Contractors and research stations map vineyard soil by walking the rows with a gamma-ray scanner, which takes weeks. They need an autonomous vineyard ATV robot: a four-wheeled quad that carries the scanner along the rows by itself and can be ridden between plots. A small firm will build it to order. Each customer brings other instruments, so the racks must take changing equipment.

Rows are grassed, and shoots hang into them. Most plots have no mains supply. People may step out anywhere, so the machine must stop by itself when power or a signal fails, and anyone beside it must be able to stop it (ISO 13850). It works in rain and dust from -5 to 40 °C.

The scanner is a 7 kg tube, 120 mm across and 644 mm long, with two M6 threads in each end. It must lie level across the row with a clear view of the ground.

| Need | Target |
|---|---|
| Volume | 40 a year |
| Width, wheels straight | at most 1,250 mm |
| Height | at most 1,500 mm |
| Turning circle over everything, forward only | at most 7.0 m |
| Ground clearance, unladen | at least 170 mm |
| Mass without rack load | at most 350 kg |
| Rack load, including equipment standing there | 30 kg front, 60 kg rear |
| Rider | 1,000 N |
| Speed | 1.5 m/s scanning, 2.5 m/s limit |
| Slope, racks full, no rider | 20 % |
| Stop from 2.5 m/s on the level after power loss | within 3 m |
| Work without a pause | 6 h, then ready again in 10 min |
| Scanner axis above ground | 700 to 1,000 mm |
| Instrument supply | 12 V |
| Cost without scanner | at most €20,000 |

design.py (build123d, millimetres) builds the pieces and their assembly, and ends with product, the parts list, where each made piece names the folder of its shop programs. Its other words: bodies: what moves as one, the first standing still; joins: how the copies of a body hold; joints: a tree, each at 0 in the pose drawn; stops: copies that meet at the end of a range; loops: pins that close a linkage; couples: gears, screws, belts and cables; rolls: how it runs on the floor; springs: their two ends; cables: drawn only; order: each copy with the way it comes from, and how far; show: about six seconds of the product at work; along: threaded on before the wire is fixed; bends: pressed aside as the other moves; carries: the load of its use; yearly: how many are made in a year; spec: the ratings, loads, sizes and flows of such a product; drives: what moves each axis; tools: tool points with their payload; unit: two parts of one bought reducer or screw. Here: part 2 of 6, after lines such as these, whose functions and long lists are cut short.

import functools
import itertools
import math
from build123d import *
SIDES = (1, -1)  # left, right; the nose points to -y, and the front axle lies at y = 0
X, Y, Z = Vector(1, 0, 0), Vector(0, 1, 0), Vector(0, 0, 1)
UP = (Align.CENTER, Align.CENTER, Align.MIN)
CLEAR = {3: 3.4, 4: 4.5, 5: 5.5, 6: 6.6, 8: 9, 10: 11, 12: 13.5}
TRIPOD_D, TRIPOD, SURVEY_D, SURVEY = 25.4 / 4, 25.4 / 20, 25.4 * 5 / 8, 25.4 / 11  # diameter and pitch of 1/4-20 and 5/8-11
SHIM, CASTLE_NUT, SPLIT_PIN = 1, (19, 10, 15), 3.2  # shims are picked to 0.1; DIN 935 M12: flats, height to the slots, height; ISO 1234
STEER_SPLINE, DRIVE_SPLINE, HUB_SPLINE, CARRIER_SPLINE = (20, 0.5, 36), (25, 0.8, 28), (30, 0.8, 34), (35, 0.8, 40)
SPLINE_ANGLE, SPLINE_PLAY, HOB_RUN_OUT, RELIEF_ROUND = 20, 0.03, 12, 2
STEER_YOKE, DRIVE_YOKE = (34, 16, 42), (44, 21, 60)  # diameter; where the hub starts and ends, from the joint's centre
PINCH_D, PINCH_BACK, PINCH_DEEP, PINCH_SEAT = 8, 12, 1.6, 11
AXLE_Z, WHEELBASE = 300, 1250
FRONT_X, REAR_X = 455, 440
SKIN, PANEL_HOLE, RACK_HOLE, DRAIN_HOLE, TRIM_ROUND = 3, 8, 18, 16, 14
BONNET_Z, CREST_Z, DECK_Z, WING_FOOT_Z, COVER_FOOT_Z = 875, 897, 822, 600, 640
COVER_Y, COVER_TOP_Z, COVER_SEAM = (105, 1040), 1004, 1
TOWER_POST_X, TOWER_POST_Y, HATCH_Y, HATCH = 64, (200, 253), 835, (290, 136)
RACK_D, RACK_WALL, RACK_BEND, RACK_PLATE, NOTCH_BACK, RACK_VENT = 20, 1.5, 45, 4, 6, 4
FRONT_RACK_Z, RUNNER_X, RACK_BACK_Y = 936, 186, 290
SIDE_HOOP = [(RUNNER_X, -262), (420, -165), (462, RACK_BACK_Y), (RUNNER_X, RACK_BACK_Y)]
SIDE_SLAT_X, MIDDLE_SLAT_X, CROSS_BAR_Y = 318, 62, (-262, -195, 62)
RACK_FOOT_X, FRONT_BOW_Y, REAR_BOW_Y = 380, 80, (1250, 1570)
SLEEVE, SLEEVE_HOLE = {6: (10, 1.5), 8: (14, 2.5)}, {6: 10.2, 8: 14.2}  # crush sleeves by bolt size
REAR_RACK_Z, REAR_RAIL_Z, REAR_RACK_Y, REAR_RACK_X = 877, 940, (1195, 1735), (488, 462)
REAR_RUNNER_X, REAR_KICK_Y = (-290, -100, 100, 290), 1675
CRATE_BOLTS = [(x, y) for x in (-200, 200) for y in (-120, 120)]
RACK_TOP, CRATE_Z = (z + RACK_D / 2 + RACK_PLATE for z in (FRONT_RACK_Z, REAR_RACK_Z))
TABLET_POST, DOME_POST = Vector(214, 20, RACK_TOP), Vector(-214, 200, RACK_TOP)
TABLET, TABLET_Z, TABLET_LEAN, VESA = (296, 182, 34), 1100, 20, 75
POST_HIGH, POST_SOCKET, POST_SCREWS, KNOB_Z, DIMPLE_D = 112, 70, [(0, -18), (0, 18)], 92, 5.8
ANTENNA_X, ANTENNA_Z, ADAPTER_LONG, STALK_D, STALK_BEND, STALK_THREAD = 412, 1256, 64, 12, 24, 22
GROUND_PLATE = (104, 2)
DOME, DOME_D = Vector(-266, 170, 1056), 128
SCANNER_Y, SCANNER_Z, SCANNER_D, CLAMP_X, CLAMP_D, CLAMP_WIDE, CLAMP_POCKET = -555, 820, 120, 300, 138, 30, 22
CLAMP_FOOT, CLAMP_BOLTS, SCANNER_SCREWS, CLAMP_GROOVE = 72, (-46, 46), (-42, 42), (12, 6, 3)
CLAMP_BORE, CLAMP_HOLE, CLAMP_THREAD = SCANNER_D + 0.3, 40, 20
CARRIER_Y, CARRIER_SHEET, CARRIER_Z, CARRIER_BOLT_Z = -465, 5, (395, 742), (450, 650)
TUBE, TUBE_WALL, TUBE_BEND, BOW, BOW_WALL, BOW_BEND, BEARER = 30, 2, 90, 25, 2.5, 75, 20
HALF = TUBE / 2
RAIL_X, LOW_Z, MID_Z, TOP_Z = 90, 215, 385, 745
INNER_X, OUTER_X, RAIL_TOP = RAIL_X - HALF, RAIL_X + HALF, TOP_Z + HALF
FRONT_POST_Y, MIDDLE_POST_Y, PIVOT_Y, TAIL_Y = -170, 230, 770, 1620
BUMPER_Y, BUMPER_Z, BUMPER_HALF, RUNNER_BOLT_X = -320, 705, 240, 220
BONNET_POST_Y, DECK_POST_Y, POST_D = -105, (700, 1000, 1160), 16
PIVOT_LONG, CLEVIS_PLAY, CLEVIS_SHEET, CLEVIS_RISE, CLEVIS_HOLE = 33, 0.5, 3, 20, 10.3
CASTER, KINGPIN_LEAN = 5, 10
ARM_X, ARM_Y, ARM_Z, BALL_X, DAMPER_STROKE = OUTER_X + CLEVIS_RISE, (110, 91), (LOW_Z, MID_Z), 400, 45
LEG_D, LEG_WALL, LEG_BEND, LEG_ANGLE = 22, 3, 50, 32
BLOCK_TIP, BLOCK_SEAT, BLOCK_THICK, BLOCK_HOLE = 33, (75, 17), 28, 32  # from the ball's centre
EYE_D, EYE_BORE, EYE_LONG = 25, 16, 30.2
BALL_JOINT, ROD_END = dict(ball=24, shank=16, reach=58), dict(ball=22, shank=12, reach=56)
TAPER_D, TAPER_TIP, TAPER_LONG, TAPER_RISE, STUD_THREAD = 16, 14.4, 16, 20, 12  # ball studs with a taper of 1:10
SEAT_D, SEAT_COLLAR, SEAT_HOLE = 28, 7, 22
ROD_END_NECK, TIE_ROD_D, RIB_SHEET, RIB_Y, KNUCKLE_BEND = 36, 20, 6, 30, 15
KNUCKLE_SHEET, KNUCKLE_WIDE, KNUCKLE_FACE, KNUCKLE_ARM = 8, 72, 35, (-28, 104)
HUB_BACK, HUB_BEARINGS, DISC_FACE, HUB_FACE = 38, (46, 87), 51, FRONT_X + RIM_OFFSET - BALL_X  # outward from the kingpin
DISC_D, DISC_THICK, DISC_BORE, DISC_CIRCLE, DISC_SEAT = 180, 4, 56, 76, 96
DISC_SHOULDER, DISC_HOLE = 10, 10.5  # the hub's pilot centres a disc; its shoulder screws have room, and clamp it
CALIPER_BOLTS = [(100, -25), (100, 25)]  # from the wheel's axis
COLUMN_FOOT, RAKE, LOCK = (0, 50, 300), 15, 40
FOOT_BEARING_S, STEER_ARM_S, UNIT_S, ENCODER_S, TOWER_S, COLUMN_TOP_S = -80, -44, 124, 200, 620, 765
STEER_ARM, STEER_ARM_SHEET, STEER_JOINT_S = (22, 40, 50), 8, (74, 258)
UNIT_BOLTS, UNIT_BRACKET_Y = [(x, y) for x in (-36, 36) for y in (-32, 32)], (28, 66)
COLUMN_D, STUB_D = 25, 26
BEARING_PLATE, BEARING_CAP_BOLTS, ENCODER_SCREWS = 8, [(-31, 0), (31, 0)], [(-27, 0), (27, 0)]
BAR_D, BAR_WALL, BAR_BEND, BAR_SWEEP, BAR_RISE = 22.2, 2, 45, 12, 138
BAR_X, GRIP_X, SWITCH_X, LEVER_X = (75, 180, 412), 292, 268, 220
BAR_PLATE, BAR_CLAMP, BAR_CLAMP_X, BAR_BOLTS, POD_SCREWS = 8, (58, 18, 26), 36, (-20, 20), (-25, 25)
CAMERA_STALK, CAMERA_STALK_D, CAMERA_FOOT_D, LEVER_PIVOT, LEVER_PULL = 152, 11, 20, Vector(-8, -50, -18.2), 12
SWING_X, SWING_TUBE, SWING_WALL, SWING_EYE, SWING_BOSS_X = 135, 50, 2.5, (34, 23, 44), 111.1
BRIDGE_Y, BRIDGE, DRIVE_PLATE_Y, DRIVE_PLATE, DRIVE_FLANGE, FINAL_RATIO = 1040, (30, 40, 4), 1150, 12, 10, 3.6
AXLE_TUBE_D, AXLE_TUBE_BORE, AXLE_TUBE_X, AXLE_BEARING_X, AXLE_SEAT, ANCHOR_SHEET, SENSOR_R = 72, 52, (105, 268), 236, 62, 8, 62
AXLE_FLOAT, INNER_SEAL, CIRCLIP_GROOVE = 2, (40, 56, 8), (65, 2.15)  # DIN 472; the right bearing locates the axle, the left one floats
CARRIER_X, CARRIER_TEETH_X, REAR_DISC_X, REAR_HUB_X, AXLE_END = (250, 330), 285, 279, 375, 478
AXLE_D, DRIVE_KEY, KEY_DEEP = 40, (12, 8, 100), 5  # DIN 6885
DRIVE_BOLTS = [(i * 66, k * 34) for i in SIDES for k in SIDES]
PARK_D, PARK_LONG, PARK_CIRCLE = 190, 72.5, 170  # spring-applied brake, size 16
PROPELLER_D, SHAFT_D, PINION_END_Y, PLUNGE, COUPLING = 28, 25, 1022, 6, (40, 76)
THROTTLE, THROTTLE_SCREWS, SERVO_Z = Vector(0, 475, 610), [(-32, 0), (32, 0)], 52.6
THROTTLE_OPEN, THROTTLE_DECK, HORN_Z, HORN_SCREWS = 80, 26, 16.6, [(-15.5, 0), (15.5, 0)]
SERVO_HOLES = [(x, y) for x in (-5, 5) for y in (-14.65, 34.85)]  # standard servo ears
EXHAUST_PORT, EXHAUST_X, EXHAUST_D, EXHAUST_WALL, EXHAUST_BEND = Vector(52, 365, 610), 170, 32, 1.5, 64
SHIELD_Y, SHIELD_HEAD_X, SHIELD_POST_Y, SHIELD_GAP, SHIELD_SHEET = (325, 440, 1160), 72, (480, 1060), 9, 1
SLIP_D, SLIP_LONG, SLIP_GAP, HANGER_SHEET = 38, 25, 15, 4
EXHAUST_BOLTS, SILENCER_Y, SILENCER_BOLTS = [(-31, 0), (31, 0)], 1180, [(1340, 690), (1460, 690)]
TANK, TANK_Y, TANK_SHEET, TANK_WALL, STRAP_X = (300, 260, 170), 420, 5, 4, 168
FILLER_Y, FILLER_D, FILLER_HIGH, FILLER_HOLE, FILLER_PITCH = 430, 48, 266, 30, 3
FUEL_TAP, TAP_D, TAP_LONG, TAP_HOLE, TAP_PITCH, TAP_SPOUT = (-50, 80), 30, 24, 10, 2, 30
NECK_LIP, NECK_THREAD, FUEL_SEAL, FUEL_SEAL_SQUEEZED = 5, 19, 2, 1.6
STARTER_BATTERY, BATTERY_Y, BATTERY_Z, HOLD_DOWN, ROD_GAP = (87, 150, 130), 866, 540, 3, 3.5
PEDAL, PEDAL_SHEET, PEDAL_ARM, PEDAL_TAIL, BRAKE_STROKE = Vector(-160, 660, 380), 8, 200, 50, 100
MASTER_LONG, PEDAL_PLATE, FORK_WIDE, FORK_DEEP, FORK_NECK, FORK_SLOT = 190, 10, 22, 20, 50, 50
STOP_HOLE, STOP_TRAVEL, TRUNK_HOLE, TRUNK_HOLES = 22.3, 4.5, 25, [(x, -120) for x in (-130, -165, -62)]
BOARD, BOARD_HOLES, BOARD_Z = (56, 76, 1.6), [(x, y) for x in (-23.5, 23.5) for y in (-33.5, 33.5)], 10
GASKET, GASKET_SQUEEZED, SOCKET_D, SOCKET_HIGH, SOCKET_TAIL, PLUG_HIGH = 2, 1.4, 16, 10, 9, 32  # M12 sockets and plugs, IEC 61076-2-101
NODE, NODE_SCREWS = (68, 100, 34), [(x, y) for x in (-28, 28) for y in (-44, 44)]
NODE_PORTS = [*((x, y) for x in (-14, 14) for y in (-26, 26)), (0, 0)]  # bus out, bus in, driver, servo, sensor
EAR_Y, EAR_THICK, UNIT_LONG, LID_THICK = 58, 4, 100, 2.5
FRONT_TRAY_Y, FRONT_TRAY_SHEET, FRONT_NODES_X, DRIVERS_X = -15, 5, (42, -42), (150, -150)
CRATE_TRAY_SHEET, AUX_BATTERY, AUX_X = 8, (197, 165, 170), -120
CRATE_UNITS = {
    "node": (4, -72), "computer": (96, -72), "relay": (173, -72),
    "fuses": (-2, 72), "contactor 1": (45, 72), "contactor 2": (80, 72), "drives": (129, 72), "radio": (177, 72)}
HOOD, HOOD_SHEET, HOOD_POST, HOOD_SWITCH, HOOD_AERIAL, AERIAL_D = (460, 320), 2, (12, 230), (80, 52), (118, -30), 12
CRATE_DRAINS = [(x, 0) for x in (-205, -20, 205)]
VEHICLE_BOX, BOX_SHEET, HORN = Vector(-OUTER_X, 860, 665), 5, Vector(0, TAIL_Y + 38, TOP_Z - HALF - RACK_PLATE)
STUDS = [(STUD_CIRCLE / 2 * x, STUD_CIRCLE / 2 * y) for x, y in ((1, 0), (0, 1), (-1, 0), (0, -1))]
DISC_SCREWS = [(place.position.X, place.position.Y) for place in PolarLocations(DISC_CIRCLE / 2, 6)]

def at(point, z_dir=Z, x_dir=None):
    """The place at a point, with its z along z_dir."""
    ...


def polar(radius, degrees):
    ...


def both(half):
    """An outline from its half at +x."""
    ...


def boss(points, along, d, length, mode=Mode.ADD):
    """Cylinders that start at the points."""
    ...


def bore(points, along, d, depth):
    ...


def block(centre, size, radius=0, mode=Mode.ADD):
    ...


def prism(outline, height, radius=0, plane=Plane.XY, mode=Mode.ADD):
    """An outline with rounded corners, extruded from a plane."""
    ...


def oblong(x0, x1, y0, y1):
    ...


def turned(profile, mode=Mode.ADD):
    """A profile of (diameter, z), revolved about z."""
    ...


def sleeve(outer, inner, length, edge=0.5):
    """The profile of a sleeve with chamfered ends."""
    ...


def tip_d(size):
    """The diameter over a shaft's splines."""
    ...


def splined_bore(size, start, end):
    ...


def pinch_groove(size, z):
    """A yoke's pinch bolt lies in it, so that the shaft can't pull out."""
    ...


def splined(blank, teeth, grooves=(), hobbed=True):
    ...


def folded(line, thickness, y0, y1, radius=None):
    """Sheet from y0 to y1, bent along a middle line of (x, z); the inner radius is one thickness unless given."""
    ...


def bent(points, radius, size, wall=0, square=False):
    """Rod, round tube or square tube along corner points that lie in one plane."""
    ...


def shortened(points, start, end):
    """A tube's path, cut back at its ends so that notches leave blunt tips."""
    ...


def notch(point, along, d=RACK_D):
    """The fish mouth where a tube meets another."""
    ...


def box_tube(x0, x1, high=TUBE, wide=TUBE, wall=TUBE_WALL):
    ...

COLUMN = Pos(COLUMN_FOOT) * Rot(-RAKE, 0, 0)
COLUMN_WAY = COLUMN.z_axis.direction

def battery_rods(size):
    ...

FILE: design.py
def make_front_tray():
    with BuildPart() as part:
        prism(oblong(-200, 200, -70, 70), FRONT_TRAY_SHEET, 10)
        bore([(x, s * EAR_Y) for x in FRONT_NODES_X + DRIVERS_X for s in SIDES], Z, 5, FRONT_TRAY_SHEET)
    return part.part


def make_box_plate():
    with BuildPart() as part:
        prism(oblong(-25, TOP_Z + 5 - VEHICLE_BOX.Z, -EAR_Y - 10, EAR_Y + 10), BOX_SHEET, 8)
        bore([(0, s * EAR_Y) for s in SIDES], Z, 5, BOX_SHEET)
    return part.part


def make_silencer_hanger():
    with BuildPart() as part:
        prism(oblong(SILENCER_BOLTS[0][0] - 20, SILENCER_BOLTS[1][0] + 20, SILENCER_BOLTS[0][1] - 16, TOP_Z + 5), HANGER_SHEET, 8)
        bore(SILENCER_BOLTS, Z, CLEAR[8], HANGER_SHEET)
    return part.part


# Front suspension

ARM_BALLS = [Vector(BALL_X - (z - LOW_Z) * math.tan(math.radians(KINGPIN_LEAN)), (z - AXLE_Z) * math.tan(math.radians(CASTER)), z) for z in ARM_Z]
LEG_ENDS = [Vector(ball.X - BLOCK_SEAT[0] - ARM_X, BLOCK_SEAT[1] - y) for ball, y in zip(ARM_BALLS, ARM_Y)]
ARM_LEG, UPPER_LEG = (shortened([(0, 0), (end.X + end.Y / math.tan(math.radians(LEG_ANGLE)), 0), end], 8, 0) for end in LEG_ENDS)
STUD_RISE, STUD_NUT = TAPER_RISE + SEAT_COLLAR, TAPER_RISE + TAPER_LONG  # from a ball's centre to the sheet, and to the nut
SPLIT_PIN_Z = STUD_NUT + CASTLE_NUT[1] + 2
KNUCKLE_HALF = (MID_Z - LOW_Z) / 2 - STUD_RISE
LOWER_SEAT, UPPER_SEAT = (Vector(ball.X - BALL_X, ball.Y, -s * KNUCKLE_HALF) for ball, s in zip(ARM_BALLS, SIDES))


def wishbone_leg(path):
    with BuildPart() as part:
        bent(path, LEG_BEND, LEG_D, LEG_WALL)
        notch((0, 0, 0), Y, EYE_D)
    return part.part


def make_arm_leg():
    return wishbone_leg(ARM_LEG)


def make_upper_leg():
    return wishbone_leg(UPPER_LEG)


def make_pivot_eye():
    with BuildPart() as part:
        turned(sleeve(EYE_D, EYE_BORE, EYE_LONG))
    return part.part


def make_pivot_sleeve():
    with BuildPart() as part:
        turned(sleeve(13.95, 10.2, PIVOT_LONG, 0.3))
    return part.part


def make_arm_block():
    (x, y), (dy, dx) = BLOCK_SEAT, polar(14, LEG_ANGLE)
    half = [(-BLOCK_TIP, 14), (dx - x, y + dy), (-dx - x, y - dy)]
    with BuildPart() as part:
        prism([*half, *((u, -v) for u, v in half[::-1])], BLOCK_THICK, 0, Plane.XY.offset(-BLOCK_THICK / 2))
        bore([(-BLOCK_TIP, 0, 0)], -X, BALL_JOINT["shank"], BLOCK_HOLE)
    return part.part


def make_damper_seat():
    with BuildPart() as part:
        prism([(-30, -60), (16, -34), (16, 34), (-30, 60)], 6, 5)
    return part.part


def flange_tip(seat):
    """The outline of a knuckle's flange round a ball joint, from behind to the front."""
    half = KNUCKLE_WIDE / 2
    return [(seat.X - 4, half), (seat.X - 20, seat.Y + 12), (seat.X - 20, seat.Y - 12), (seat.X - 4, -half), (10, -half)]


def make_left_knuckle():
    web, flange = KNUCKLE_FACE - KNUCKLE_SHEET / 2, KNUCKLE_HALF - KNUCKLE_SHEET / 2
    (x, y), half = KNUCKLE_ARM, KNUCKLE_WIDE / 2
    arm = [(10, 60), (x + 16, y + 19), (x - 10, y + 19), (x - 19, y + 10), (x - 19, y - 12), (-22, 52)]
    with BuildPart() as part:
        folded([(10, flange), (web, flange), (web, -flange), (10, -flange)], KNUCKLE_SHEET, -half, half, KNUCKLE_BEND)
        prism([(10, half), *flange_tip(UPPER_SEAT)], KNUCKLE_SHEET, 0, Plane.XY.offset(KNUCKLE_HALF - KNUCKLE_SHEET))
        prism([*arm, *flange_tip(LOWER_SEAT)[1:]], KNUCKLE_SHEET, 0, Plane.XY.offset(-KNUCKLE_HALF))
        prism([(-30, -24), (-30, 24), (-50, 24), (-85, 38), (-113, 38), (-113, -38), (-85, -38), (-50, -24)], KNUCKLE_SHEET, 0, Plane.YZ.offset(KNUCKLE_FACE - KNUCKLE_SHEET))
        bore([(KNUCKLE_FACE, 0, 0)], -X, 26.2, KNUCKLE_SHEET)
        bore([(KNUCKLE_FACE, -u, v) for u, v in CALIPER_BOLTS], -X, CLEAR[8], KNUCKLE_SHEET)
        bore([LOWER_SEAT, (x, y, -KNUCKLE_HALF)], Z, SEAT_HOLE, KNUCKLE_SHEET)
        bore([UPPER_SEAT], -Z, SEAT_HOLE, KNUCKLE_SHEET)
    return part.part


def make_right_knuckle():
    with BuildPart() as part:
        mirror(make_left_knuckle(), Plane.YZ)
    return part.part


def make_knuckle_rib():
    """Two of them box the knuckle in, one on each side of the spindle."""
    web, high = KNUCKLE_FACE - KNUCKLE_SHEET, KNUCKLE_HALF - KNUCKLE_SHEET
    low, top = LOWER_SEAT.X - 4, UPPER_SEAT.X - 2
    with BuildPart() as part:
        with BuildSketch() as sketch:
            Polygon((low, -high), (web, -high), (web, high), (top, high), (top, high - 6), (low, 0), align=None)
            fillet(sketch.vertices().group_by(Axis.X)[-1], KNUCKLE_BEND + 1)
        extrude(amount=RIB_SHEET)
    return part.part


def make_taper_seat():
    spigot = SEAT_HOLE - 0.2
    with BuildPart() as part:
        turned([(TAPER_D, 0), (SEAT_D - 2, 0), (SEAT_D, 1), (SEAT_D, SEAT_COLLAR), (spigot, SEAT_COLLAR), (spigot, TAPER_LONG - 0.5), (spigot - 1, TAPER_LONG), (TAPER_TIP, TAPER_LONG)])
    return part.part


def make_spindle():
    root, seat, end = KNUCKLE_FACE - KNUCKLE_SHEET - 3, HUB_BEARINGS[0], HUB_BEARINGS[1] + 11
    with BuildPart() as part:
        turned([(0, root), (25, root), (26, root + 0.5), (26, KNUCKLE_FACE), (32, KNUCKLE_FACE), (32, seat), (25, seat), (25, end - 0.5), (24, end),
                (20, end), (20, end + 31.2), (16.4, end + 33), (0, end + 33)])
    return part.part


def make_front_hub():
    inner, outer, back, nose = HUB_BEARINGS[0] + 12, HUB_BEARINGS[1], HUB_BACK, HUB_FACE + 6
    seat = 46.98  # N7 for bearing 6005
    with BuildPart() as part:
        turned([(48, back), (54.9, back), (55.9, back + 0.5), (55.9, DISC_FACE), (DISC_SEAT, DISC_FACE), (DISC_SEAT, HUB_FACE - 18), (134, HUB_FACE - 18), (134, HUB_FACE),
                (59.9, HUB_FACE), (59.9, nose - 1), (57.9, nose), (48, nose), (seat, nose - 0.5), (seat, outer), (42, outer), (42, inner), (seat, inner), (seat, back + 0.5)])
        bore([(x, y, HUB_FACE) for x, y in STUDS], -Z, 10, 18)
        bore([(x, y, DISC_FACE) for x, y in DISC_SCREWS], Z, 8, 21)
    return part.part


def make_bearing_spacer():
    with BuildPart() as part:
        turned(sleeve(31, 25.2, HUB_BEARINGS[1] - HUB_BEARINGS[0] - 12, 0.3))
    return part.part


def make_brake_disc():
    with BuildPart() as part:
        Cylinder(DISC_D / 2, DISC_THICK, align=UP)
        bore([(0, 0)], Z, DISC_BORE + 0.2, DISC_THICK)
        bore(DISC_SCREWS, Z, DISC_HOLE, DISC_THICK)
        bore([polar(70 + 10 * (k % 2), 20 * k) for k in range(18)], Z, 7, DISC_THICK)
    return part.part


# Steering

STEER_ARM_PLACE = COLUMN * Pos(0, 0, STEER_ARM_S) * Rot(0, 0, 90)
STEER_ARM_TIP = Pos(STEER_ARM[1], 0, STEER_ARM_SHEET / 2) * Rot(0, -RAKE, 0) * Pos(STEER_ARM[2], 0, STEER_ARM_SHEET / 2)
INNER_BALL = (STEER_ARM_PLACE * STEER_ARM_TIP * Pos(0, -STEER_ARM[0], STUD_RISE)).position
OUTER_BALL = Vector(BALL_X + KNUCKLE_ARM[0], KNUCKLE_ARM[1], AXLE_Z - KNUCKLE_HALF + KNUCKLE_SHEET + STUD_RISE)
TIE_ROD_LONG = (OUTER_BALL - INNER_BALL).length - 2 * ROD_END_NECK

# A universal joint on each side of the steering unit takes up what the welded frame is out of line
UNIT_SHAFT, STEER_TEETH, STEER_PINCH = tip_d(STEER_SPLINE), (STEER_YOKE[1] + 1, STEER_YOKE[2] + 2), STEER_YOKE[2] - PINCH_BACK
STUB_TEETH, STUB_GROOVE = (STEER_SPLINE, *(STEER_JOINT_S[0] - s for s in STEER_TEETH[::-1])), pinch_groove(STEER_SPLINE, STEER_JOINT_S[0] - STEER_PINCH)
COLUMN_TEETH, COLUMN_GROOVE = (STEER_SPLINE, *(STEER_JOINT_S[1] + s for s in STEER_TEETH)), pinch_groove(STEER_SPLINE, STEER_JOINT_S[1] + STEER_PINCH)


def make_bearing_plate():
    with BuildPart() as part:
        prism(oblong(-INNER_X, INNER_X, -42, 42), BEARING_PLATE, 2)
        bore([(0, 0)], Z, 36, BEARING_PLATE)
        bore(BEARING_CAP_BOLTS, Z, 8, BEARING_PLATE)
    return part.part


def make_bearing_cap():
    with BuildPart() as part:
        turned([(43, 0), (78, 0), (78, 15), (76, 16), (35, 16), (34, 15.5), (34, 12), (42, 12), (42, 0.5)])
        bore(BEARING_CAP_BOLTS, Z, CLEAR[8], 16)
    return part.part


def stub_blank():
    foot, neck, top, seat = FOOT_BEARING_S, STUB_TEETH[1] - HOB_RUN_OUT, STUB_TEETH[2], 20.012  # m5 for bearing 6004
    return plain([(0, foot), (19, foot), (seat, foot + 0.5), (seat, foot + 12), (STUB_D, foot + 12), (STUB_D, neck - 4), (UNIT_SHAFT, neck),
                  (UNIT_SHAFT, top - 1), (UNIT_SHAFT - 2, top), (0, top)])


def make_steering_stub():
    return splined(stub_blank(), [STUB_TEETH], [STUB_GROOVE])


def make_steering_arm():
    spread, knee, tip = STEER_ARM
    reach, rise = polar(tip + 19, RAKE)
    with BuildPart() as part:
        folded([(20, STEER_ARM_SHEET / 2), (knee, STEER_ARM_SHEET / 2), (knee + reach, STEER_ARM_SHEET / 2 + rise)], STEER_ARM_SHEET, -24, 24, 10)
        prism([(20, -24), (20, 24), (-10, 24), (-24, 10), (-24, -10), (-10, -24)], STEER_ARM_SHEET)
        prism([(-28, -24), (-10, -spread - 19), (19, -spread - 19), (19, spread + 19), (-10, spread + 19), (-28, 24)], STEER_ARM_SHEET, 0, Plane(STEER_ARM_TIP).offset(-STEER_ARM_SHEET))
        bore([(0, 0)], Z, STUB_D + 0.2, STEER_ARM_SHEET)
        with Locations(STEER_ARM_TIP):
            bore([(0, s * spread) for s in SIDES], -Z, SEAT_HOLE, STEER_ARM_SHEET)
    return part.part


def make_stop_lug():
    """At full lock it meets the heads of the bearing cap's screws."""
    with BuildPart() as part:
        Cylinder(21, 6, align=UP)
        prism([(0, 0), polar(39, -37), (41, 0), polar(39, 37)], 6)
        bore([(0, 0)], Z, STUB_D + 0.2, 6)
    return part.part


def make_steering_bracket():
    leg = INNER_X - SHIM - 2
    with BuildPart() as part:
        folded(both([(leg, 62), (leg, UNIT_S - 2)]), 4, -58, 58)
        bore([(0, 0, UNIT_S)], -Z, 36.2, 4)
        bore([(x, y, UNIT_S) for x, y in UNIT_BOLTS], -Z, CLEAR[8], 4)
        bore([(COLUMN.inverse() * Pos(-INNER_X, y, MID_Z)).position for y in UNIT_BRACKET_Y], X, CLEAR[8], 2 * INNER_X)
    return part.part


def make_steering_tower():
    with BuildPart() as part:
        folded(both([(RAIL_X, TOWER_S - 180), (RAIL_X, TOWER_S - 1.5)]), 3, -50, 56)
        split(bisect_by=Plane(COLUMN.inverse() * Pos(0, 0, RAIL_TOP)))
        bore([(0, 0, TOWER_S)], -Z, 30, 3)
        bore([(-OUTER_X, 0, TOWER_S - 72)], X, 56, 2 * OUTER_X)
    return part.part


def tower_top(y):
    return COLUMN_FOOT[2] + (TOWER_S - (y - COLUMN_FOOT[1]) * COLUMN_WAY.Y) / COLUMN_WAY.Z


def tower_post(y):
    high = COVER_TOP_Z - tower_top(y)
    with BuildPart() as part:
        boss([(0, 0, high)], -Z, POST_D, high + 5)
        split(bisect_by=Plane((0, 0, 0), z_dir=COLUMN_WAY))
        bore([(0, 0, high)], -Z, 6, 20)
    return part.part


def make_cowl_post():
    return tower_post(TOWER_POST_Y[0])


def make_cover_post():
    return tower_post(TOWER_POST_Y[1])


def make_tower_collar():
    with BuildPart() as part:
        turned(sleeve(44, 28, 20))
    return part.part


def column_blank():
    foot, neck = COLUMN_TEETH[1], COLUMN_TEETH[2] + HOB_RUN_OUT
    return plain([(0, foot), (UNIT_SHAFT - 2, foot), (UNIT_SHAFT, foot + 1), (UNIT_SHAFT, neck), (COLUMN_D, neck + 4), (COLUMN_D, COLUMN_TOP_S), (0, COLUMN_TOP_S)])


def make_steering_column():
    return splined(column_blank(), [COLUMN_TEETH], [COLUMN_GROOVE])


def make_bar_plate():
    with BuildPart() as part:
        prism(oblong(-52, 52, -39, 36), BAR_PLATE, 8)
        bore([(s * BAR_CLAMP_X, y) for s in SIDES for y in BAR_BOLTS], Z, 8, BAR_PLATE)
        bore([(0, POD_SCREWS[0])], Z, CLEAR[10], BAR_PLATE)
        bore([(0, POD_SCREWS[1])], Z, 6, BAR_PLATE)
    return part.part


def make_bar_clamp():
    length, high, wide = BAR_CLAMP
    with BuildPart() as part:
        prism(oblong(-length / 2, length / 2, -high, -0.5), wide, 2, Plane.XY.offset(-wide / 2))
        Cylinder(BAR_D / 2, wide, mode=Mode.SUBTRACT)
        bore([(x, 0, 0) for x in BAR_BOLTS], -Y, CLEAR[8], high)
    return part.part


def make_tie_rod():
    with BuildPart() as part:
        Cylinder(TIE_ROD_D / 2, TIE_ROD_LONG, align=UP)
        bore([(0, 0, 0), (0, 0, TIE_ROD_LONG - 28)], Z, ROD_END["shank"], 28)
    return part.part


HANDLEBAR = both([(BAR_X[2], 0, BAR_RISE), (BAR_X[1], 0, BAR_RISE), (BAR_X[0], 0, 0)])


def make_handlebar():
    with BuildPart() as part:
        bent(HANDLEBAR, BAR_BEND, BAR_D, BAR_WALL)
    return part.part


def make_camera_stalk():
    """Bolted from below; a 1/4-20 tripod thread above. Its thick part locates the pod."""
    top, shoulder = CAMERA_STALK, 100
    with BuildPart() as part:
        turned([(0, 22), (10, 22), (10, 0), (CAMERA_FOOT_D, 0), (CAMERA_FOOT_D, shoulder - 6), (CAMERA_STALK_D, shoulder), (CAMERA_STALK_D, top),
                (TRIPOD_D, top), (TRIPOD_D, top + 7.1), (TRIPOD_D - 1.8, top + 8), (0, top + 8)])
    return part.part


# Swingarm and rear axle

SWING_LONG, SWING_EYE_HOLE = WHEELBASE - PIVOT_Y, SWING_EYE[0] + 0.2
REAR_CALIPER_X = REAR_DISC_X - (DISC_FACE - KNUCKLE_FACE)
ANCHOR_X = REAR_CALIPER_X - ANCHOR_SHEET
PARK_BOLTS = [polar(PARK_CIRCLE / 2, angle) for angle in (60, 120, 240, 300)]
AXLE_STEP, AXLE_NOSE = REAR_HUB_X - 2, REAR_X + 4
CARRIER_TEETH, HUB_TEETH = (CARRIER_SPLINE, CARRIER_TEETH_X, AXLE_STEP), (HUB_SPLINE, AXLE_STEP + HOB_RUN_OUT, AXLE_NOSE)
AXLE_TEETH = [(size, *sorted((s * start, s * end))) for s in SIDES for size, start, end in (CARRIER_TEETH, HUB_TEETH)]
CIRCLIP_SEAT = (CIRCLIP_GROOVE[0], CARRIER_X[0], CARRIER_X[0] + CIRCLIP_GROOVE[1])

# The propeller shaft floats between the universal joint, which slides on the engine's shaft, and a crowned coupling on the pinion
PROPELLER_ENDS = DRIVE_YOKE[1] + 1, PINION_END_Y - PLUNGE - PIVOT_Y
PROPELLER_TEETH = [(DRIVE_SPLINE, PROPELLER_ENDS[0], DRIVE_YOKE[2] + 2), (DRIVE_SPLINE, PROPELLER_ENDS[1] - COUPLING[1] / 2, PROPELLER_ENDS[1])]
PROPELLER_GROOVES = [pinch_groove(DRIVE_SPLINE, DRIVE_YOKE[2] - PINCH_BACK)]


def make_swing_beam():
    with BuildPart() as part:
        box_tube(-26, SWING_LONG - 27, SWING_TUBE, TUBE, SWING_WALL)
        bore([(0, -HALF, 0)], Y, SWING_EYE_HOLE, TUBE)
        bore([(SWING_LONG, -HALF, 0)], Y, AXLE_TUBE_D, TUBE)
    return part.part


def make_swing_bridge():
    with BuildPart() as part:
        box_tube(-SWING_X - 8, SWING_X + 8, *BRIDGE)
    return part.part


def make_swing_eye():
    with BuildPart() as part:
        turned(sleeve(*SWING_EYE))
    return part.part


def make_swing_sleeve():
    with BuildPart() as part:
        turned(sleeve(19.95, 12.2, 2 * (SWING_X - SWING_BOSS_X)))
    return part.part


def axle_tube_blank():
    (inner, outer), shoulder, (_, seal, wide) = AXLE_TUBE_X, AXLE_BEARING_X - AXLE_FLOAT, INNER_SEAL
    return plain([(AXLE_TUBE_BORE, inner), (AXLE_TUBE_D, inner), (AXLE_TUBE_D, outer), (63, outer), (AXLE_SEAT, outer - 0.5), (AXLE_SEAT, shoulder),
                  (seal, shoulder), (seal, shoulder - wide), (AXLE_TUBE_BORE, shoulder - wide)])


def make_axle_tube():
    d, start, end = CIRCLIP_SEAT
    with BuildPart() as part:
        add(axle_tube_blank())
        bore([(0, 0, start)], Z, d, end - start)
    return part.part


def make_drive_plate():
    """The axle alone locates the final drive: the middle hole has play, and shims fill the gap to its flange."""
    with BuildPart() as part:
        prism(both([(52, -88), (SWING_X - HALF, -22), (SWING_X - HALF, 22), (52, 88)]), DRIVE_PLATE, 3)
        bore([(0, 0)], Z, 51.5, DRIVE_PLATE)
        bore(DRIVE_BOLTS, Z, 10, DRIVE_PLATE)
        bore(PARK_BOLTS, Z, CLEAR[8], DRIVE_PLATE)
    return part.part


def make_anchor_plate():
    """On the right it carries the caliper, on the left the speed sensor."""
    with BuildPart() as part:
        prism([(-50, -50), (30, -50), (114, -38), (114, 38), (30, 50), (-50, 50)], ANCHOR_SHEET, 12)
        bore([(0, 0)], Z, AXLE_TUBE_D + 0.4, ANCHOR_SHEET)
        bore(CALIPER_BOLTS, Z, CLEAR[8], ANCHOR_SHEET)
        bore([(SENSOR_R, 0)], Z, 12, ANCHOR_SHEET)
    return part.part


def axle_blank():
    hub, carrier, journal = tip_d(HUB_SPLINE), tip_d(CARRIER_SPLINE), CARRIER_TEETH_X - HOB_RUN_OUT
    half = [(0, AXLE_END), (16.4, AXLE_END), (20, AXLE_END - 1.8), (20, AXLE_NOSE), (hub - 3, AXLE_NOSE), (hub, AXLE_NOSE - 1), (hub, AXLE_STEP),
            (carrier - 3, AXLE_STEP), (carrier, AXLE_STEP - 1), (carrier, journal + 1), (35, journal), (35, AXLE_BEARING_X),
            (AXLE_D - 1, AXLE_BEARING_X), (AXLE_D - 0.03, AXLE_BEARING_X - 1.5)]
    return plain([*((d, -z) for d, z in half), *half[::-1]])


def make_rear_axle():
    wide, _, long = DRIVE_KEY
    with BuildPart() as part:
        add(splined(axle_blank(), AXLE_TEETH))
        with BuildSketch(Plane.YZ.offset(AXLE_D / 2 - KEY_DEEP)):
            SlotOverall(long, wide, rotation=90)
        extrude(amount=KEY_DEEP, mode=Mode.SUBTRACT)
    return part.part


def hub_bore(teeth, inner, outer):
    """A hub's bore from its outer end: the stock for the splines, then a plain length over the hob's run-out."""
    size, start, _ = teeth
    d, minor = size[0], tip_d(size) - 4 * size[1]
    return [(d + 0.5, outer), (minor, outer - 1), (minor, start + 3), (d + 0.04, start + 2), (d + 0.04, inner + 0.5), (d + 1, inner)]


def carrier_blank():
    (inner, outer), pilot, flange = CARRIER_X, REAR_DISC_X - DISC_THICK, REAR_DISC_X + 16
    return plain([(48, inner), (50, inner + 1), (50, pilot), (55.9, pilot), (55.9, REAR_DISC_X), (DISC_SEAT, REAR_DISC_X), (DISC_SEAT, flange),
                  (56, flange), (56, outer), *hub_bore(CARRIER_TEETH, inner, outer)])


def make_disc_carrier():
    with BuildPart() as part:
        add(carrier_blank())
        splined_bore(CARRIER_SPLINE, *CARRIER_X)
        bore([(x, y, REAR_DISC_X) for x, y in DISC_SCREWS], Z, 8, 16)
    return part.part


def make_encoder_ring():
    with BuildPart() as part:
        Cylinder(SENSOR_R + 12, DISC_THICK, align=UP)
        bore([(0, 0)], Z, DISC_BORE + 0.2, DISC_THICK)
        bore(DISC_SCREWS, Z, DISC_HOLE, DISC_THICK)
        bore([polar(SENSOR_R, 12 * k) for k in range(30)], Z, 7, DISC_THICK)
    return part.part


def make_axle_spacer():
    with BuildPart() as part:
        turned(sleeve(43, 35.2, REAR_HUB_X - CARRIER_X[1]))
    return part.part


def rear_hub_blank():
    nose = REAR_X + 6
    return plain([(56, REAR_HUB_X), (76, REAR_X - 18), (134, REAR_X - 18), (134, REAR_X), (59.9, REAR_X), (59.9, nose - 1), (57.9, nose), *hub_bore(HUB_TEETH, REAR_HUB_X, nose)])


def make_rear_hub():
    with BuildPart() as part:
        add(rear_hub_blank())
        splined_bore(HUB_SPLINE, REAR_HUB_X, AXLE_END)
        bore([(x, y, REAR_X) for x, y in STUDS], -Z, 10, 18)
    return part.part


def propeller_blank():
    (start, end), d = PROPELLER_ENDS, tip_d(DRIVE_SPLINE)
    front, back = PROPELLER_TEETH[0][2] + HOB_RUN_OUT, PROPELLER_TEETH[1][1] - HOB_RUN_OUT
    return plain([(0, start), (d - 3, start), (d, start + 1), (d, front), (PROPELLER_D, front + 4), (PROPELLER_D, back - 4), (d, back), (d, end - 1), (d - 3, end), (0, end)])


def make_propeller_shaft():
    return splined(propeller_blank(), PROPELLER_TEETH, PROPELLER_GROOVES)


# Brake pedal

PEDAL_WAY = Vector(0, *polar(1, 180 - math.degrees(math.asin(BRAKE_STROKE / 2 / PEDAL_ARM))))
ACTUATOR_FOOT, MASTER_FOOT = PEDAL + PEDAL_WAY * PEDAL_ARM, PEDAL - PEDAL_WAY * PEDAL_TAIL
ACTUATOR_TOP, MASTER_TOP = Vector(PEDAL.X, ACTUATOR_FOOT.Y, TOP_Z - HALF - CLEVIS_RISE), MASTER_FOOT + Z * MASTER_LONG
ACTUATOR_LONG = ACTUATOR_TOP.Z - ACTUATOR_FOOT.Z - FORK_NECK
MASTER_STROKE = BRAKE_STROKE * PEDAL_TAIL / PEDAL_ARM


def make_pedal_plate():
    with BuildPart() as part:
        prism([(PEDAL.Y - 28, PEDAL.Z - 28), (PIVOT_Y + 8, PEDAL.Z - 28), (PIVOT_Y + 8, MASTER_TOP.Z + 28), (MASTER_TOP.Y - 28, MASTER_TOP.Z + 28)], PEDAL_PLATE, 12)
    return part.part


def make_pedal_boss():
    length = -PEDAL.X - PIVOT_LONG / 2 - OUTER_X - PEDAL_PLATE
    with BuildPart() as part:
        turned([(10, 0), (34, 0), (34, length - 6), (22, length), (10, length)])
    return part.part


def make_pedal():
    with BuildPart() as part:
        prism([(-PEDAL_TAIL - 14, -11), (0, -25), (PEDAL_ARM + 14, -12), (PEDAL_ARM + 14, 14), (100, 14), (0, 24), (-PEDAL_TAIL - 14, 11)], PEDAL_SHEET, 9, Plane.XY.offset(-PEDAL_SHEET / 2))
        Cylinder(EYE_D / 2 + 0.1, PEDAL_SHEET, mode=Mode.SUBTRACT)
        bore([(x, 0, -PEDAL_SHEET / 2) for x in (PEDAL_ARM, -PEDAL_TAIL)], Z, 10.2, PEDAL_SHEET)
    return part.part


def make_brake_fork():
    """The top of the slot pushes the pedal's pin, at the origin; a foot can always push the pin further."""
    end = FORK_SLOT + 12
    with BuildPart() as part:
        block((0, 0, (end - FORK_NECK) / 2), (FORK_WIDE, FORK_DEEP, end + FORK_NECK))
        for plane, start, stop, wide in ((Plane.XZ, -18, end, PEDAL_SHEET + 1), (Plane.YZ, 0, FORK_SLOT, 10.1)):
            with BuildSketch(plane):
                with Locations((0, (start + stop) / 2)):
                    SlotCenterToCenter(stop - start, wide, rotation=90)
            extrude(amount=FORK_WIDE, both=True, mode=Mode.SUBTRACT)
        bore([(0, 0, -FORK_NECK)], Z, 10, 22)
    return part.part


def make_pedal_pad():
    with BuildPart() as part:
        prism(oblong(-25, 25, -95, 10), 6, 6)
        bore([(x, y) for x in (-11, 11) for y in (-78, -56, -34)], Z, 10, 6)
    return part.part


# Fuel, throttle and exhaust

EXHAUST = [EXHAUST_PORT, Vector(EXHAUST_X, EXHAUST_PORT.Y, EXHAUST_PORT.Z), Vector(EXHAUST_X, SILENCER_Y + SLIP_LONG, EXHAUST_PORT.Z)]


def tank_form(wall=0):
    """Filler neck and outlet have moulded threads."""
    wide, long, high = TANK
    with BuildPart() as part:
        block((0, 0, high / 2), (wide - 2 * wall, long - 2 * wall, high - 2 * wall), 30 - wall)
        boss([(0, FILLER_Y - TANK_Y, high / 2)], Z, FILLER_D - 2 * wall, FILLER_HIGH - high / 2 - wall)
        boss([(*FUEL_TAP, high / 2)], -Z, TAP_D - 2 * wall, TAP_LONG + high / 2 - wall)
        spout, sump, *_, root, lip = part.edges().filter_by(lambda edge: edge.is_closed).sort_by(Axis.Z)
        fillet([lip, spout], NECK_LIP - wall)
        fillet([root, sump], 2 + wall)
    return part.part


def make_fuel_tank():
    with BuildPart() as part:
        add(tank_form())
        add(tank_form(TANK_WALL), mode=Mode.SUBTRACT)
        bore([(0, FILLER_Y - TANK_Y, FILLER_HIGH)], -Z, FILLER_HOLE, TANK_WALL)
        bore([(*FUEL_TAP, -TAP_LONG)], Z, TAP_HOLE, TANK_WALL)
    return part.part


def make_tank_strap():
    wide, _, high = TANK
    with BuildPart() as part:
        folded(both([(STRAP_X + 9, 1), (wide / 2 + 1.5, 1), (wide / 2 + 1.5, high + 1)]), 2, -15, 15)
        prism(both([(20, -42), (80, -15), (80, 15), (20, 42)]), 2, 0, Plane.XY.offset(high))
        bore([(0, 0, high)], Z, FILLER_D + 4.4, 2)
        bore([(s * STRAP_X, 0) for s in SIDES], Z, CLEAR[5], 2)
    return part.part


def hold_down(size):
    """A bar across a battery, half way between its poles."""
    prism(oblong(-15, 15, -size[0] / 2 - 15, size[0] / 2 + 15), HOLD_DOWN, 6)
    bore([(y, x) for x, y in battery_rods(size)], Z, CLEAR[6], HOLD_DOWN)


def make_starter_strap():
    with BuildPart() as part:
        hold_down(STARTER_BATTERY)
    return part.part


def make_battery_strap():
    lip = (AUX_BATTERY[1] + HOLD_DOWN) / 2 + 0.5
    with BuildPart() as part:
        folded(both([(lip, -20), (lip, HOLD_DOWN / 2)]), HOLD_DOWN, -15, 15)
        hold_down(AUX_BATTERY)
    return part.part


def make_servo_bracket():
    with BuildPart() as part:
        prism(oblong(-44, 44, THROTTLE_DECK, SERVO_Z + 6), 62, 4, Plane.XZ.offset(-42))
        prism(oblong(-40, 40, THROTTLE_DECK + 4, SERVO_Z), 62, 2, Plane.XZ.offset(-42), Mode.SUBTRACT)
        block((0, 0, THROTTLE_DECK), (50, 100, 10), mode=Mode.SUBTRACT)
        block((0, 10.1, SERVO_Z), (20.6, 41, 20), mode=Mode.SUBTRACT)
        bore([(x, y, SERVO_Z) for x, y in SERVO_HOLES], Z, 2.3, 6)
        bore([(x, y, THROTTLE_DECK) for x, y in THROTTLE_SCREWS], Z, CLEAR[5], 4)
        bore([(x, y, SERVO_Z) for x, y in THROTTLE_SCREWS], Z, 10, 6)  # ways for the driver
        bore([(x, y, SERVO_Z) for x, y in HORN_SCREWS], Z, 7, 6)
    return part.part


def make_exhaust_pipe():
    with BuildPart() as part:
        bent(EXHAUST, EXHAUST_BEND, EXHAUST_D, EXHAUST_WALL)
    return part.part


def make_heat_shield():
    """It keeps the pipe from leg, covers, tank and servo; its slots let the pipe grow."""
    reach = EXHAUST_D / 2 + SHIELD_GAP + SHIELD_SHEET / 2
    front, bend, back = SHIELD_Y
    with BuildPart() as part:
        folded(both([(reach, -15), (reach, reach)]), SHIELD_SHEET, bend, back, 2)
        folded([(reach, -15), (reach, reach), (5 - reach, reach)], SHIELD_SHEET, front, bend, 2)
        prism(oblong(SHIELD_HEAD_X - EXHAUST_X, 0, front, bend - 10), SHIELD_SHEET, 6, Plane.XY.offset(reach - SHIELD_SHEET / 2))  # over the header
        with BuildSketch():
            with Locations(*[(0, y) for y in SHIELD_POST_Y]):
                SlotOverall(12, CLEAR[6], rotation=90)
        extrude(amount=2 * reach, mode=Mode.SUBTRACT)
    return part.part


def make_shield_post():
    with BuildPart() as part:
        Cylinder(POST_D / 2, SHIELD_GAP, align=UP)
        bore([(0, 0)], Z, 6, SHIELD_GAP)
    return part.part


def make_exhaust_flange():
    with BuildPart() as part:
        prism(oblong(-44, 44, -25, 25), 6, 18)
        bore([(0, 0)], Z, EXHAUST_D + 0.3, 6)
        bore(EXHAUST_BOLTS, Z, CLEAR[8], 6)
    return part.part


# Racks

RUNNER = [(0, RACK_BACK_Y + 16, 0), (0, BUMPER_Y, 0), (0, BUMPER_Y, BUMPER_Z + HALF + RACK_PLATE - FRONT_RACK_Z)]
HOOP_FRONT = Vector(SIDE_HOOP[1]) - Vector(SIDE_HOOP[0])
REAR_RISE = Vector(0, REAR_RACK_Y[1] - REAR_RACK_Y[0], REAR_RAIL_Z - REAR_RACK_Z)
REAR_HOOP = [(0, 0), (REAR_RACK_X[0], 0), (REAR_RACK_X[1], REAR_RISE.length), (0, REAR_RISE.length)]
NOTCHED = {  # the path between the axes of the two tubes that it meets, and the ways that these run
    "side hoop": (SIDE_HOOP, (Y, Y)),
    "side slat": ([Vector(SIDE_HOOP[0]) + HOOP_FRONT * (SIDE_SLAT_X - RUNNER_X) / HOOP_FRONT.X, (SIDE_SLAT_X, RACK_BACK_Y)], (HOOP_FRONT, X)),
    "cross bar": ([(-RUNNER_X, 0), (RUNNER_X, 0)], (Y, Y)),
    "middle slat": ([(0, CROSS_BAR_Y[1]), (0, CROSS_BAR_Y[2])], (X, X)),
    "rear runner": ([(0, 0), (0, REAR_KICK_Y - REAR_RACK_Y[0]), REAR_RISE], (X, X)),
}


def notched_tube(name):
    path, ways = NOTCHED[name]
    points = shortened(path, NOTCH_BACK, NOTCH_BACK)
    with BuildPart() as part:
        if len(points) > 2:
            bent(points, RACK_BEND, RACK_D, RACK_WALL)
        else:
            run = points[1] - points[0]
            boss(points[:1], run, RACK_D, run.length)
            bore(points[:1], run, RACK_D - 2 * RACK_WALL, run.length)
        notch(path[0], ways[0])
        notch(path[-1], ways[1])
    return part.part


def make_side_hoop():
    return notched_tube("side hoop")


def make_side_slat():
    return notched_tube("side slat")


def make_cross_bar():
    return notched_tube("cross bar")


def make_middle_slat():
    return notched_tube("middle slat")


def make_rear_runner():
    return notched_tube("rear runner")


def make_front_runner():
    with BuildPart() as part:
        bent(RUNNER, RACK_BEND, RACK_D, RACK_WALL)
    return part.part


def make_rear_hoop():
    with BuildPart() as part:
        bent(REAR_HOOP, RACK_BEND, RACK_D, RACK_WALL)
        bore([(200, 0, 0)], -Z, RACK_VENT, RACK_D)  # vent
    return part.part


def make_runner_foot():
    with BuildPart() as part:
        prism(oblong(RUNNER_X - RUNNER_BOLT_X - 17, 16, -HALF, HALF), RACK_PLATE, 5)
        bore([(0, 0)], Z, CLEAR[8], RACK_PLATE)
    return part.part

def make_rack_foot():
    with BuildPart() as part:
        prism(oblong(-68, 70, -20, 20), RACK_PLATE, 5)
        bore([(0, 0)], Z, CLEAR[8], RACK_PLATE)
    return part.part


def make_rack_spacer():
    with BuildPart() as part:
        turned(sleeve(29, CLEAR[8], REAR_RACK_Z - RACK_D / 2 - BEARER - DECK_Z - SKIN))
    return part.part


def make_indicator_tab():
    with BuildPart() as part:
        prism(oblong(-15, 15, -48, 15), RACK_PLATE, 5)
        bore([(0, 0)], Z, CLEAR[8], RACK_PLATE)
    return part.part


def make_post_plate():
    with BuildPart() as part:
        prism(oblong(RUNNER_X - TABLET_POST.X - 6, SIDE_SLAT_X - TABLET_POST.X + 6, -32, 32), RACK_PLATE, 6)
        bore([(0, 0)], Z, CLEAR[STALK_D], RACK_PLATE)
        bore(POST_SCREWS, Z, CLEAR[6], RACK_PLATE)
    return part.part


def make_rack_bearer():
    with BuildPart() as part:
        box_tube(-RACK_FOOT_X - 25, RACK_FOOT_X + 25, BEARER, BEARER)
        bore([(s * RACK_FOOT_X, 0, -BEARER / 2) for s in SIDES], Z, SLEEVE_HOLE[8], BEARER)
    return part.part


def make_crate_slat():
    with BuildPart() as part:
        prism(oblong(REAR_RUNNER_X[0] - 6, REAR_RUNNER_X[-1] + 6, -22, 22), RACK_PLATE, 5)
        bore([(x, 0) for x, _ in CRATE_BOLTS[::2]], Z, CLEAR[6], RACK_PLATE)
        bore([(x, 0) for x, _ in TRUNK_HOLES], Z, TRUNK_HOLE, RACK_PLATE)
    return part.part


# Tablet, antenna and dome mounts

DOCK = at((TABLET_POST.X, TABLET_POST.Y, TABLET_Z), Z, -Y)
DOCK_BACK = Pos(34, 0, 1.5) * Rot(0, TABLET_LEAN - 90, 0)  # in the dock: x up the leaning plate, z toward the screen
TABLET_SEAT = DOCK_BACK * Pos(102, -29, 1.5) * Rot(0, 0, -90)
VESA_HOLES = [(i * VESA / 2, k * VESA / 2) for i in SIDES for k in SIDES]  # VESA 75
STALK_ROOT = (DOCK * DOCK_BACK * Pos(42, 25, -1.5 - STALK_D / 2)).position
ANTENNA_STALK = [(0, 0, 0), (ANTENNA_X - STALK_ROOT.X, 0, 0), (ANTENNA_X - STALK_ROOT.X, 0, ANTENNA_Z - ADAPTER_LONG + 18 - STALK_ROOT.Z)]
DOME_WAY = (DOME - DOME_POST - Z * 30).normalized()
DOME_STALK = [Z * -14, Z * 30, DOME - DOME_POST - DOME_WAY * (DOME_D / 2 - 16)]


def make_tablet_post():
    floor = POST_HIGH - POST_SOCKET
    with BuildPart() as part:
        turned([(0, 0), (62, 0), (62, 10), (56, 16), (56, POST_HIGH - 4), (48, POST_HIGH), (31, POST_HIGH), (30, POST_HIGH - 0.5), (30, floor), (0, floor)])
        bore(POST_SCREWS, Z, 6, 16)
        bore([(0, 0, KNOB_Z)], X, 8, 30)
    return part.part


def make_tablet_stem():
    foot = RACK_TOP + POST_HIGH - POST_SOCKET - TABLET_Z
    with BuildPart() as part:
        turned([(0, foot), (27.9, foot), (29.9, foot + 1), (29.9, -34), (52, -22), (52, 0), (0, 0)])
        bore(POST_SCREWS, -Z, 6, 16)
        bore([(0, 15, RACK_TOP + KNOB_Z - TABLET_Z)], -Y, DIMPLE_D, 5.5)  # the knob's point clocks the antenna
    return part.part


def make_tablet_dock():
    knee, top = DOCK_BACK.position, (DOCK_BACK * Pos(152, 0, 0)).position
    with BuildPart() as part:
        folded([(-26, knee.Z), (knee.X, knee.Z), (top.X, top.Z)], 3, -120, 75)
        with Locations(TABLET_SEAT):
            bore(VESA_HOLES, -Z, CLEAR[4], 3)
        bore(POST_SCREWS, Z, CLEAR[6], 3)
        bore([(-16, y) for y in (-105, -55)], Z, 6, 3)  # for cable ties
    return part.part


def make_antenna_stalk():
    with BuildPart() as part:
        bent(ANTENNA_STALK, STALK_BEND, STALK_D)
    return part.part


def make_antenna_adapter():
    """M12 below; the 5/8-11 survey thread above."""
    top = ADAPTER_LONG
    with BuildPart() as part:
        turned([(0, 24), (STALK_D, 24), (STALK_D, 0), (22, 0), (36, 12), (42, 24), (42, 36), (36, 48), (24, 56), (24, top), (SURVEY_D, top), (SURVEY_D, top + 13.4), (SURVEY_D - 3.2, top + 15), (0, top + 15)])
    return part.part


def make_ground_plate():
    d, thick = GROUND_PLATE
    with BuildPart() as part:
        Cylinder(d / 2, thick, align=UP)
        bore([(0, 0)], Z, 16.5, thick)
    return part.part


def make_dome_stalk():
    with BuildPart() as part:
        bent(DOME_STALK, STALK_BEND, STALK_D)
    return part.part


# Scanner mount

CLAMP_MIDDLE = CLAMP_X + CLAMP_WIDE / 2


def make_scanner_carrier():
    """x points ahead."""
    (low, top), middle, ahead = CARRIER_Z, CARRIER_SHEET / 2, CARRIER_Y - SCANNER_Y
    with BuildPart() as part:
        folded([(middle, low), (middle, top - middle), (ahead + 62, top - middle)], CARRIER_SHEET, -350, 350, 8)
        prism(both([(172, low), (190, 520), (350, 630), (350, top + 20)]), 200, 8, Plane.YZ.offset(-1), Mode.INTERSECT)
        prism(oblong(30, 200, -272, 272), 10, 10, Plane.XY.offset(top - 8), Mode.SUBTRACT)
        for left in (-150, 20):
            prism(oblong(left, left + 130, low + 22, 690), CARRIER_SHEET, 8, Plane.YZ, Mode.SUBTRACT)
        bore([(ahead + y, s * CLAMP_MIDDLE, top) for s in SIDES for y in CLAMP_BOLTS], -Z, CLEAR[8], CARRIER_SHEET)
    return part.part


def make_carrier_stay():
    (low, top), back = CARRIER_Z, BUMPER_Y + HALF
    with BuildPart() as part:
        prism([(CARRIER_Y, low), (back, low + 25), (back, 675), (back - 45, 675), (CARRIER_Y, top - 12), (CARRIER_Y, 692), (back - 75, 620), (back - 75, 470), (CARRIER_Y, low + 20)], CARRIER_SHEET, 2)
        bore([(BUMPER_Y, z) for z in CARRIER_BOLT_Z], Z, CLEAR[8], CARRIER_SHEET)
    return part.part


def make_scanner_foot():
    thick = SCANNER_Z - CLAMP_FOOT - CARRIER_Z[1]
    with BuildPart() as part:
        folded([(-36, thick / 2), (48, thick / 2), (48, -48)], thick, -78, 78, 9)
        prism(both([(30, -48), (78, -30), (78, 10)]), 120, 0, Plane.YZ.offset(-50), Mode.INTERSECT)
        bore([(0, y) for y in CLAMP_BOLTS], Z, CLEAR[8], thick)
    return part.part


def clamp_outline(inset=0):
    with BuildSketch() as sketch:
        Circle(CLAMP_D / 2 - inset)
        Rectangle(CLAMP_D - 2 * inset, CLAMP_FOOT, align=(Align.CENTER, Align.MAX))
    return sketch.sketch


def make_scanner_clamp():
    start, wide, deep = CLAMP_GROOVE
    with BuildPart() as part:
        extrude(clamp_outline(), CLAMP_WIDE)
        extrude(Pos(0, 0, start) * (clamp_outline() - clamp_outline(deep)), wide, mode=Mode.SUBTRACT)
        bore([(0, 0)], Z, CLAMP_BORE, CLAMP_POCKET)
        bore([(0, 0)], Z, CLAMP_HOLE, CLAMP_WIDE)
        bore([(x, 0) for x in SCANNER_SCREWS], Z, CLEAR[6], CLAMP_WIDE)
        bore([(x, -CLAMP_FOOT, CLAMP_WIDE / 2) for x in CLAMP_BOLTS], Y, 8, CLAMP_THREAD)
    return part.part


# Electrics

LID_Z = NODE[2] + GASKET_SQUEEZED
AUX_RODS = [(AUX_X, x) for x, _ in battery_rods(AUX_BATTERY)]


def make_crate_tray():
    with BuildPart() as part:
        prism(oblong(-209, 209, -139, 139), CRATE_TRAY_SHEET, 6)
        bore(CRATE_BOLTS, Z, CLEAR[6], CRATE_TRAY_SHEET)
        bore(TRUNK_HOLES, Z, TRUNK_HOLE, CRATE_TRAY_SHEET)
        bore([(x, y + s * EAR_Y) for x, y in CRATE_UNITS.values() for s in SIDES], Z, 5, CRATE_TRAY_SHEET)
        bore(AUX_RODS, Z, 6, CRATE_TRAY_SHEET)
        bore(CRATE_DRAINS[1:2], Z, DRAIN_HOLE, CRATE_TRAY_SHEET)
    return part.part


def make_rain_hood():
    """It roofs the electrics below the crate's rim; rain runs down past its skirts to the drains."""
    wide, deep = HOOD
    with BuildPart() as part:
        folded(both([(wide / 2, -40), (wide / 2, HOOD_SHEET / 2)]), HOOD_SHEET, -deep / 2, deep / 2)
        bore(CRATE_BOLTS, Z, CLEAR[6], HOOD_SHEET)
        bore([HOOD_SWITCH], Z, STOP_HOLE, HOOD_SHEET)
        bore([HOOD_AERIAL], Z, AERIAL_D + 0.4, HOOD_SHEET)
    return part.part


def make_hood_post():
    d, high = HOOD_POST
    with BuildPart() as part:
        Cylinder(d / 2, high, align=UP)
        bore([(0, 0, 0), (0, 0, high - 18)], Z, 6, 18)
    return part.part


def eared_case(wide, high):
    prism(oblong(-wide / 2, wide / 2, -UNIT_LONG / 2, UNIT_LONG / 2), high, 5)
    prism(oblong(-12, 12, -EAR_Y - 7, EAR_Y + 7), EAR_THICK, 5)
    bore([(0, s * EAR_Y) for s in SIDES], Z, CLEAR[5], EAR_THICK)


def node_room():
    """The inside of a case; the lid's screws stay outside it."""
    (x, y), (screw_x, screw_y) = (NODE[0] / 2 - 4, NODE[1] / 2 - 4), NODE_SCREWS[-1]
    quarter = [(screw_x - 5.5, y), (screw_x - 5.5, screw_y - 5.5), (x, screw_y - 5.5)]
    return both([*quarter, *((u, -v) for u, v in quarter[::-1])])


def make_node_gasket():
    wide, long, _ = NODE
    with BuildPart() as part:
        prism(oblong(-wide / 2, wide / 2, -long / 2, long / 2), GASKET, 5)
        prism(node_room(), GASKET, 2, mode=Mode.SUBTRACT)
        bore(NODE_SCREWS, Z, 6, GASKET)
    return part.part


def make_node_case():
    wide, _, high = NODE
    with BuildPart() as part:
        eared_case(wide, high)
        prism(node_room(), high, 2, Plane.XY.offset(3), Mode.SUBTRACT)
        boss(NODE_SCREWS, Z, 5.6, LID_Z)  # stops for the lid
        boss(BOARD_HOLES, Z, 7, BOARD_Z)
        bore([(x, y, LID_Z) for x, y in NODE_SCREWS] + [(x, y, BOARD_Z) for x, y in BOARD_HOLES], -Z, 2.3, 8.5)
    return part.part


def make_node_lid():
    wide, long, _ = NODE
    with BuildPart() as part:
        prism(oblong(-wide / 2, wide / 2, -long / 2, long / 2), LID_THICK, 5)
        bore(NODE_PORTS, Z, SOCKET_D + 0.4, LID_THICK)
        bore(NODE_SCREWS, Z, CLEAR[3], LID_THICK)
    return part.part
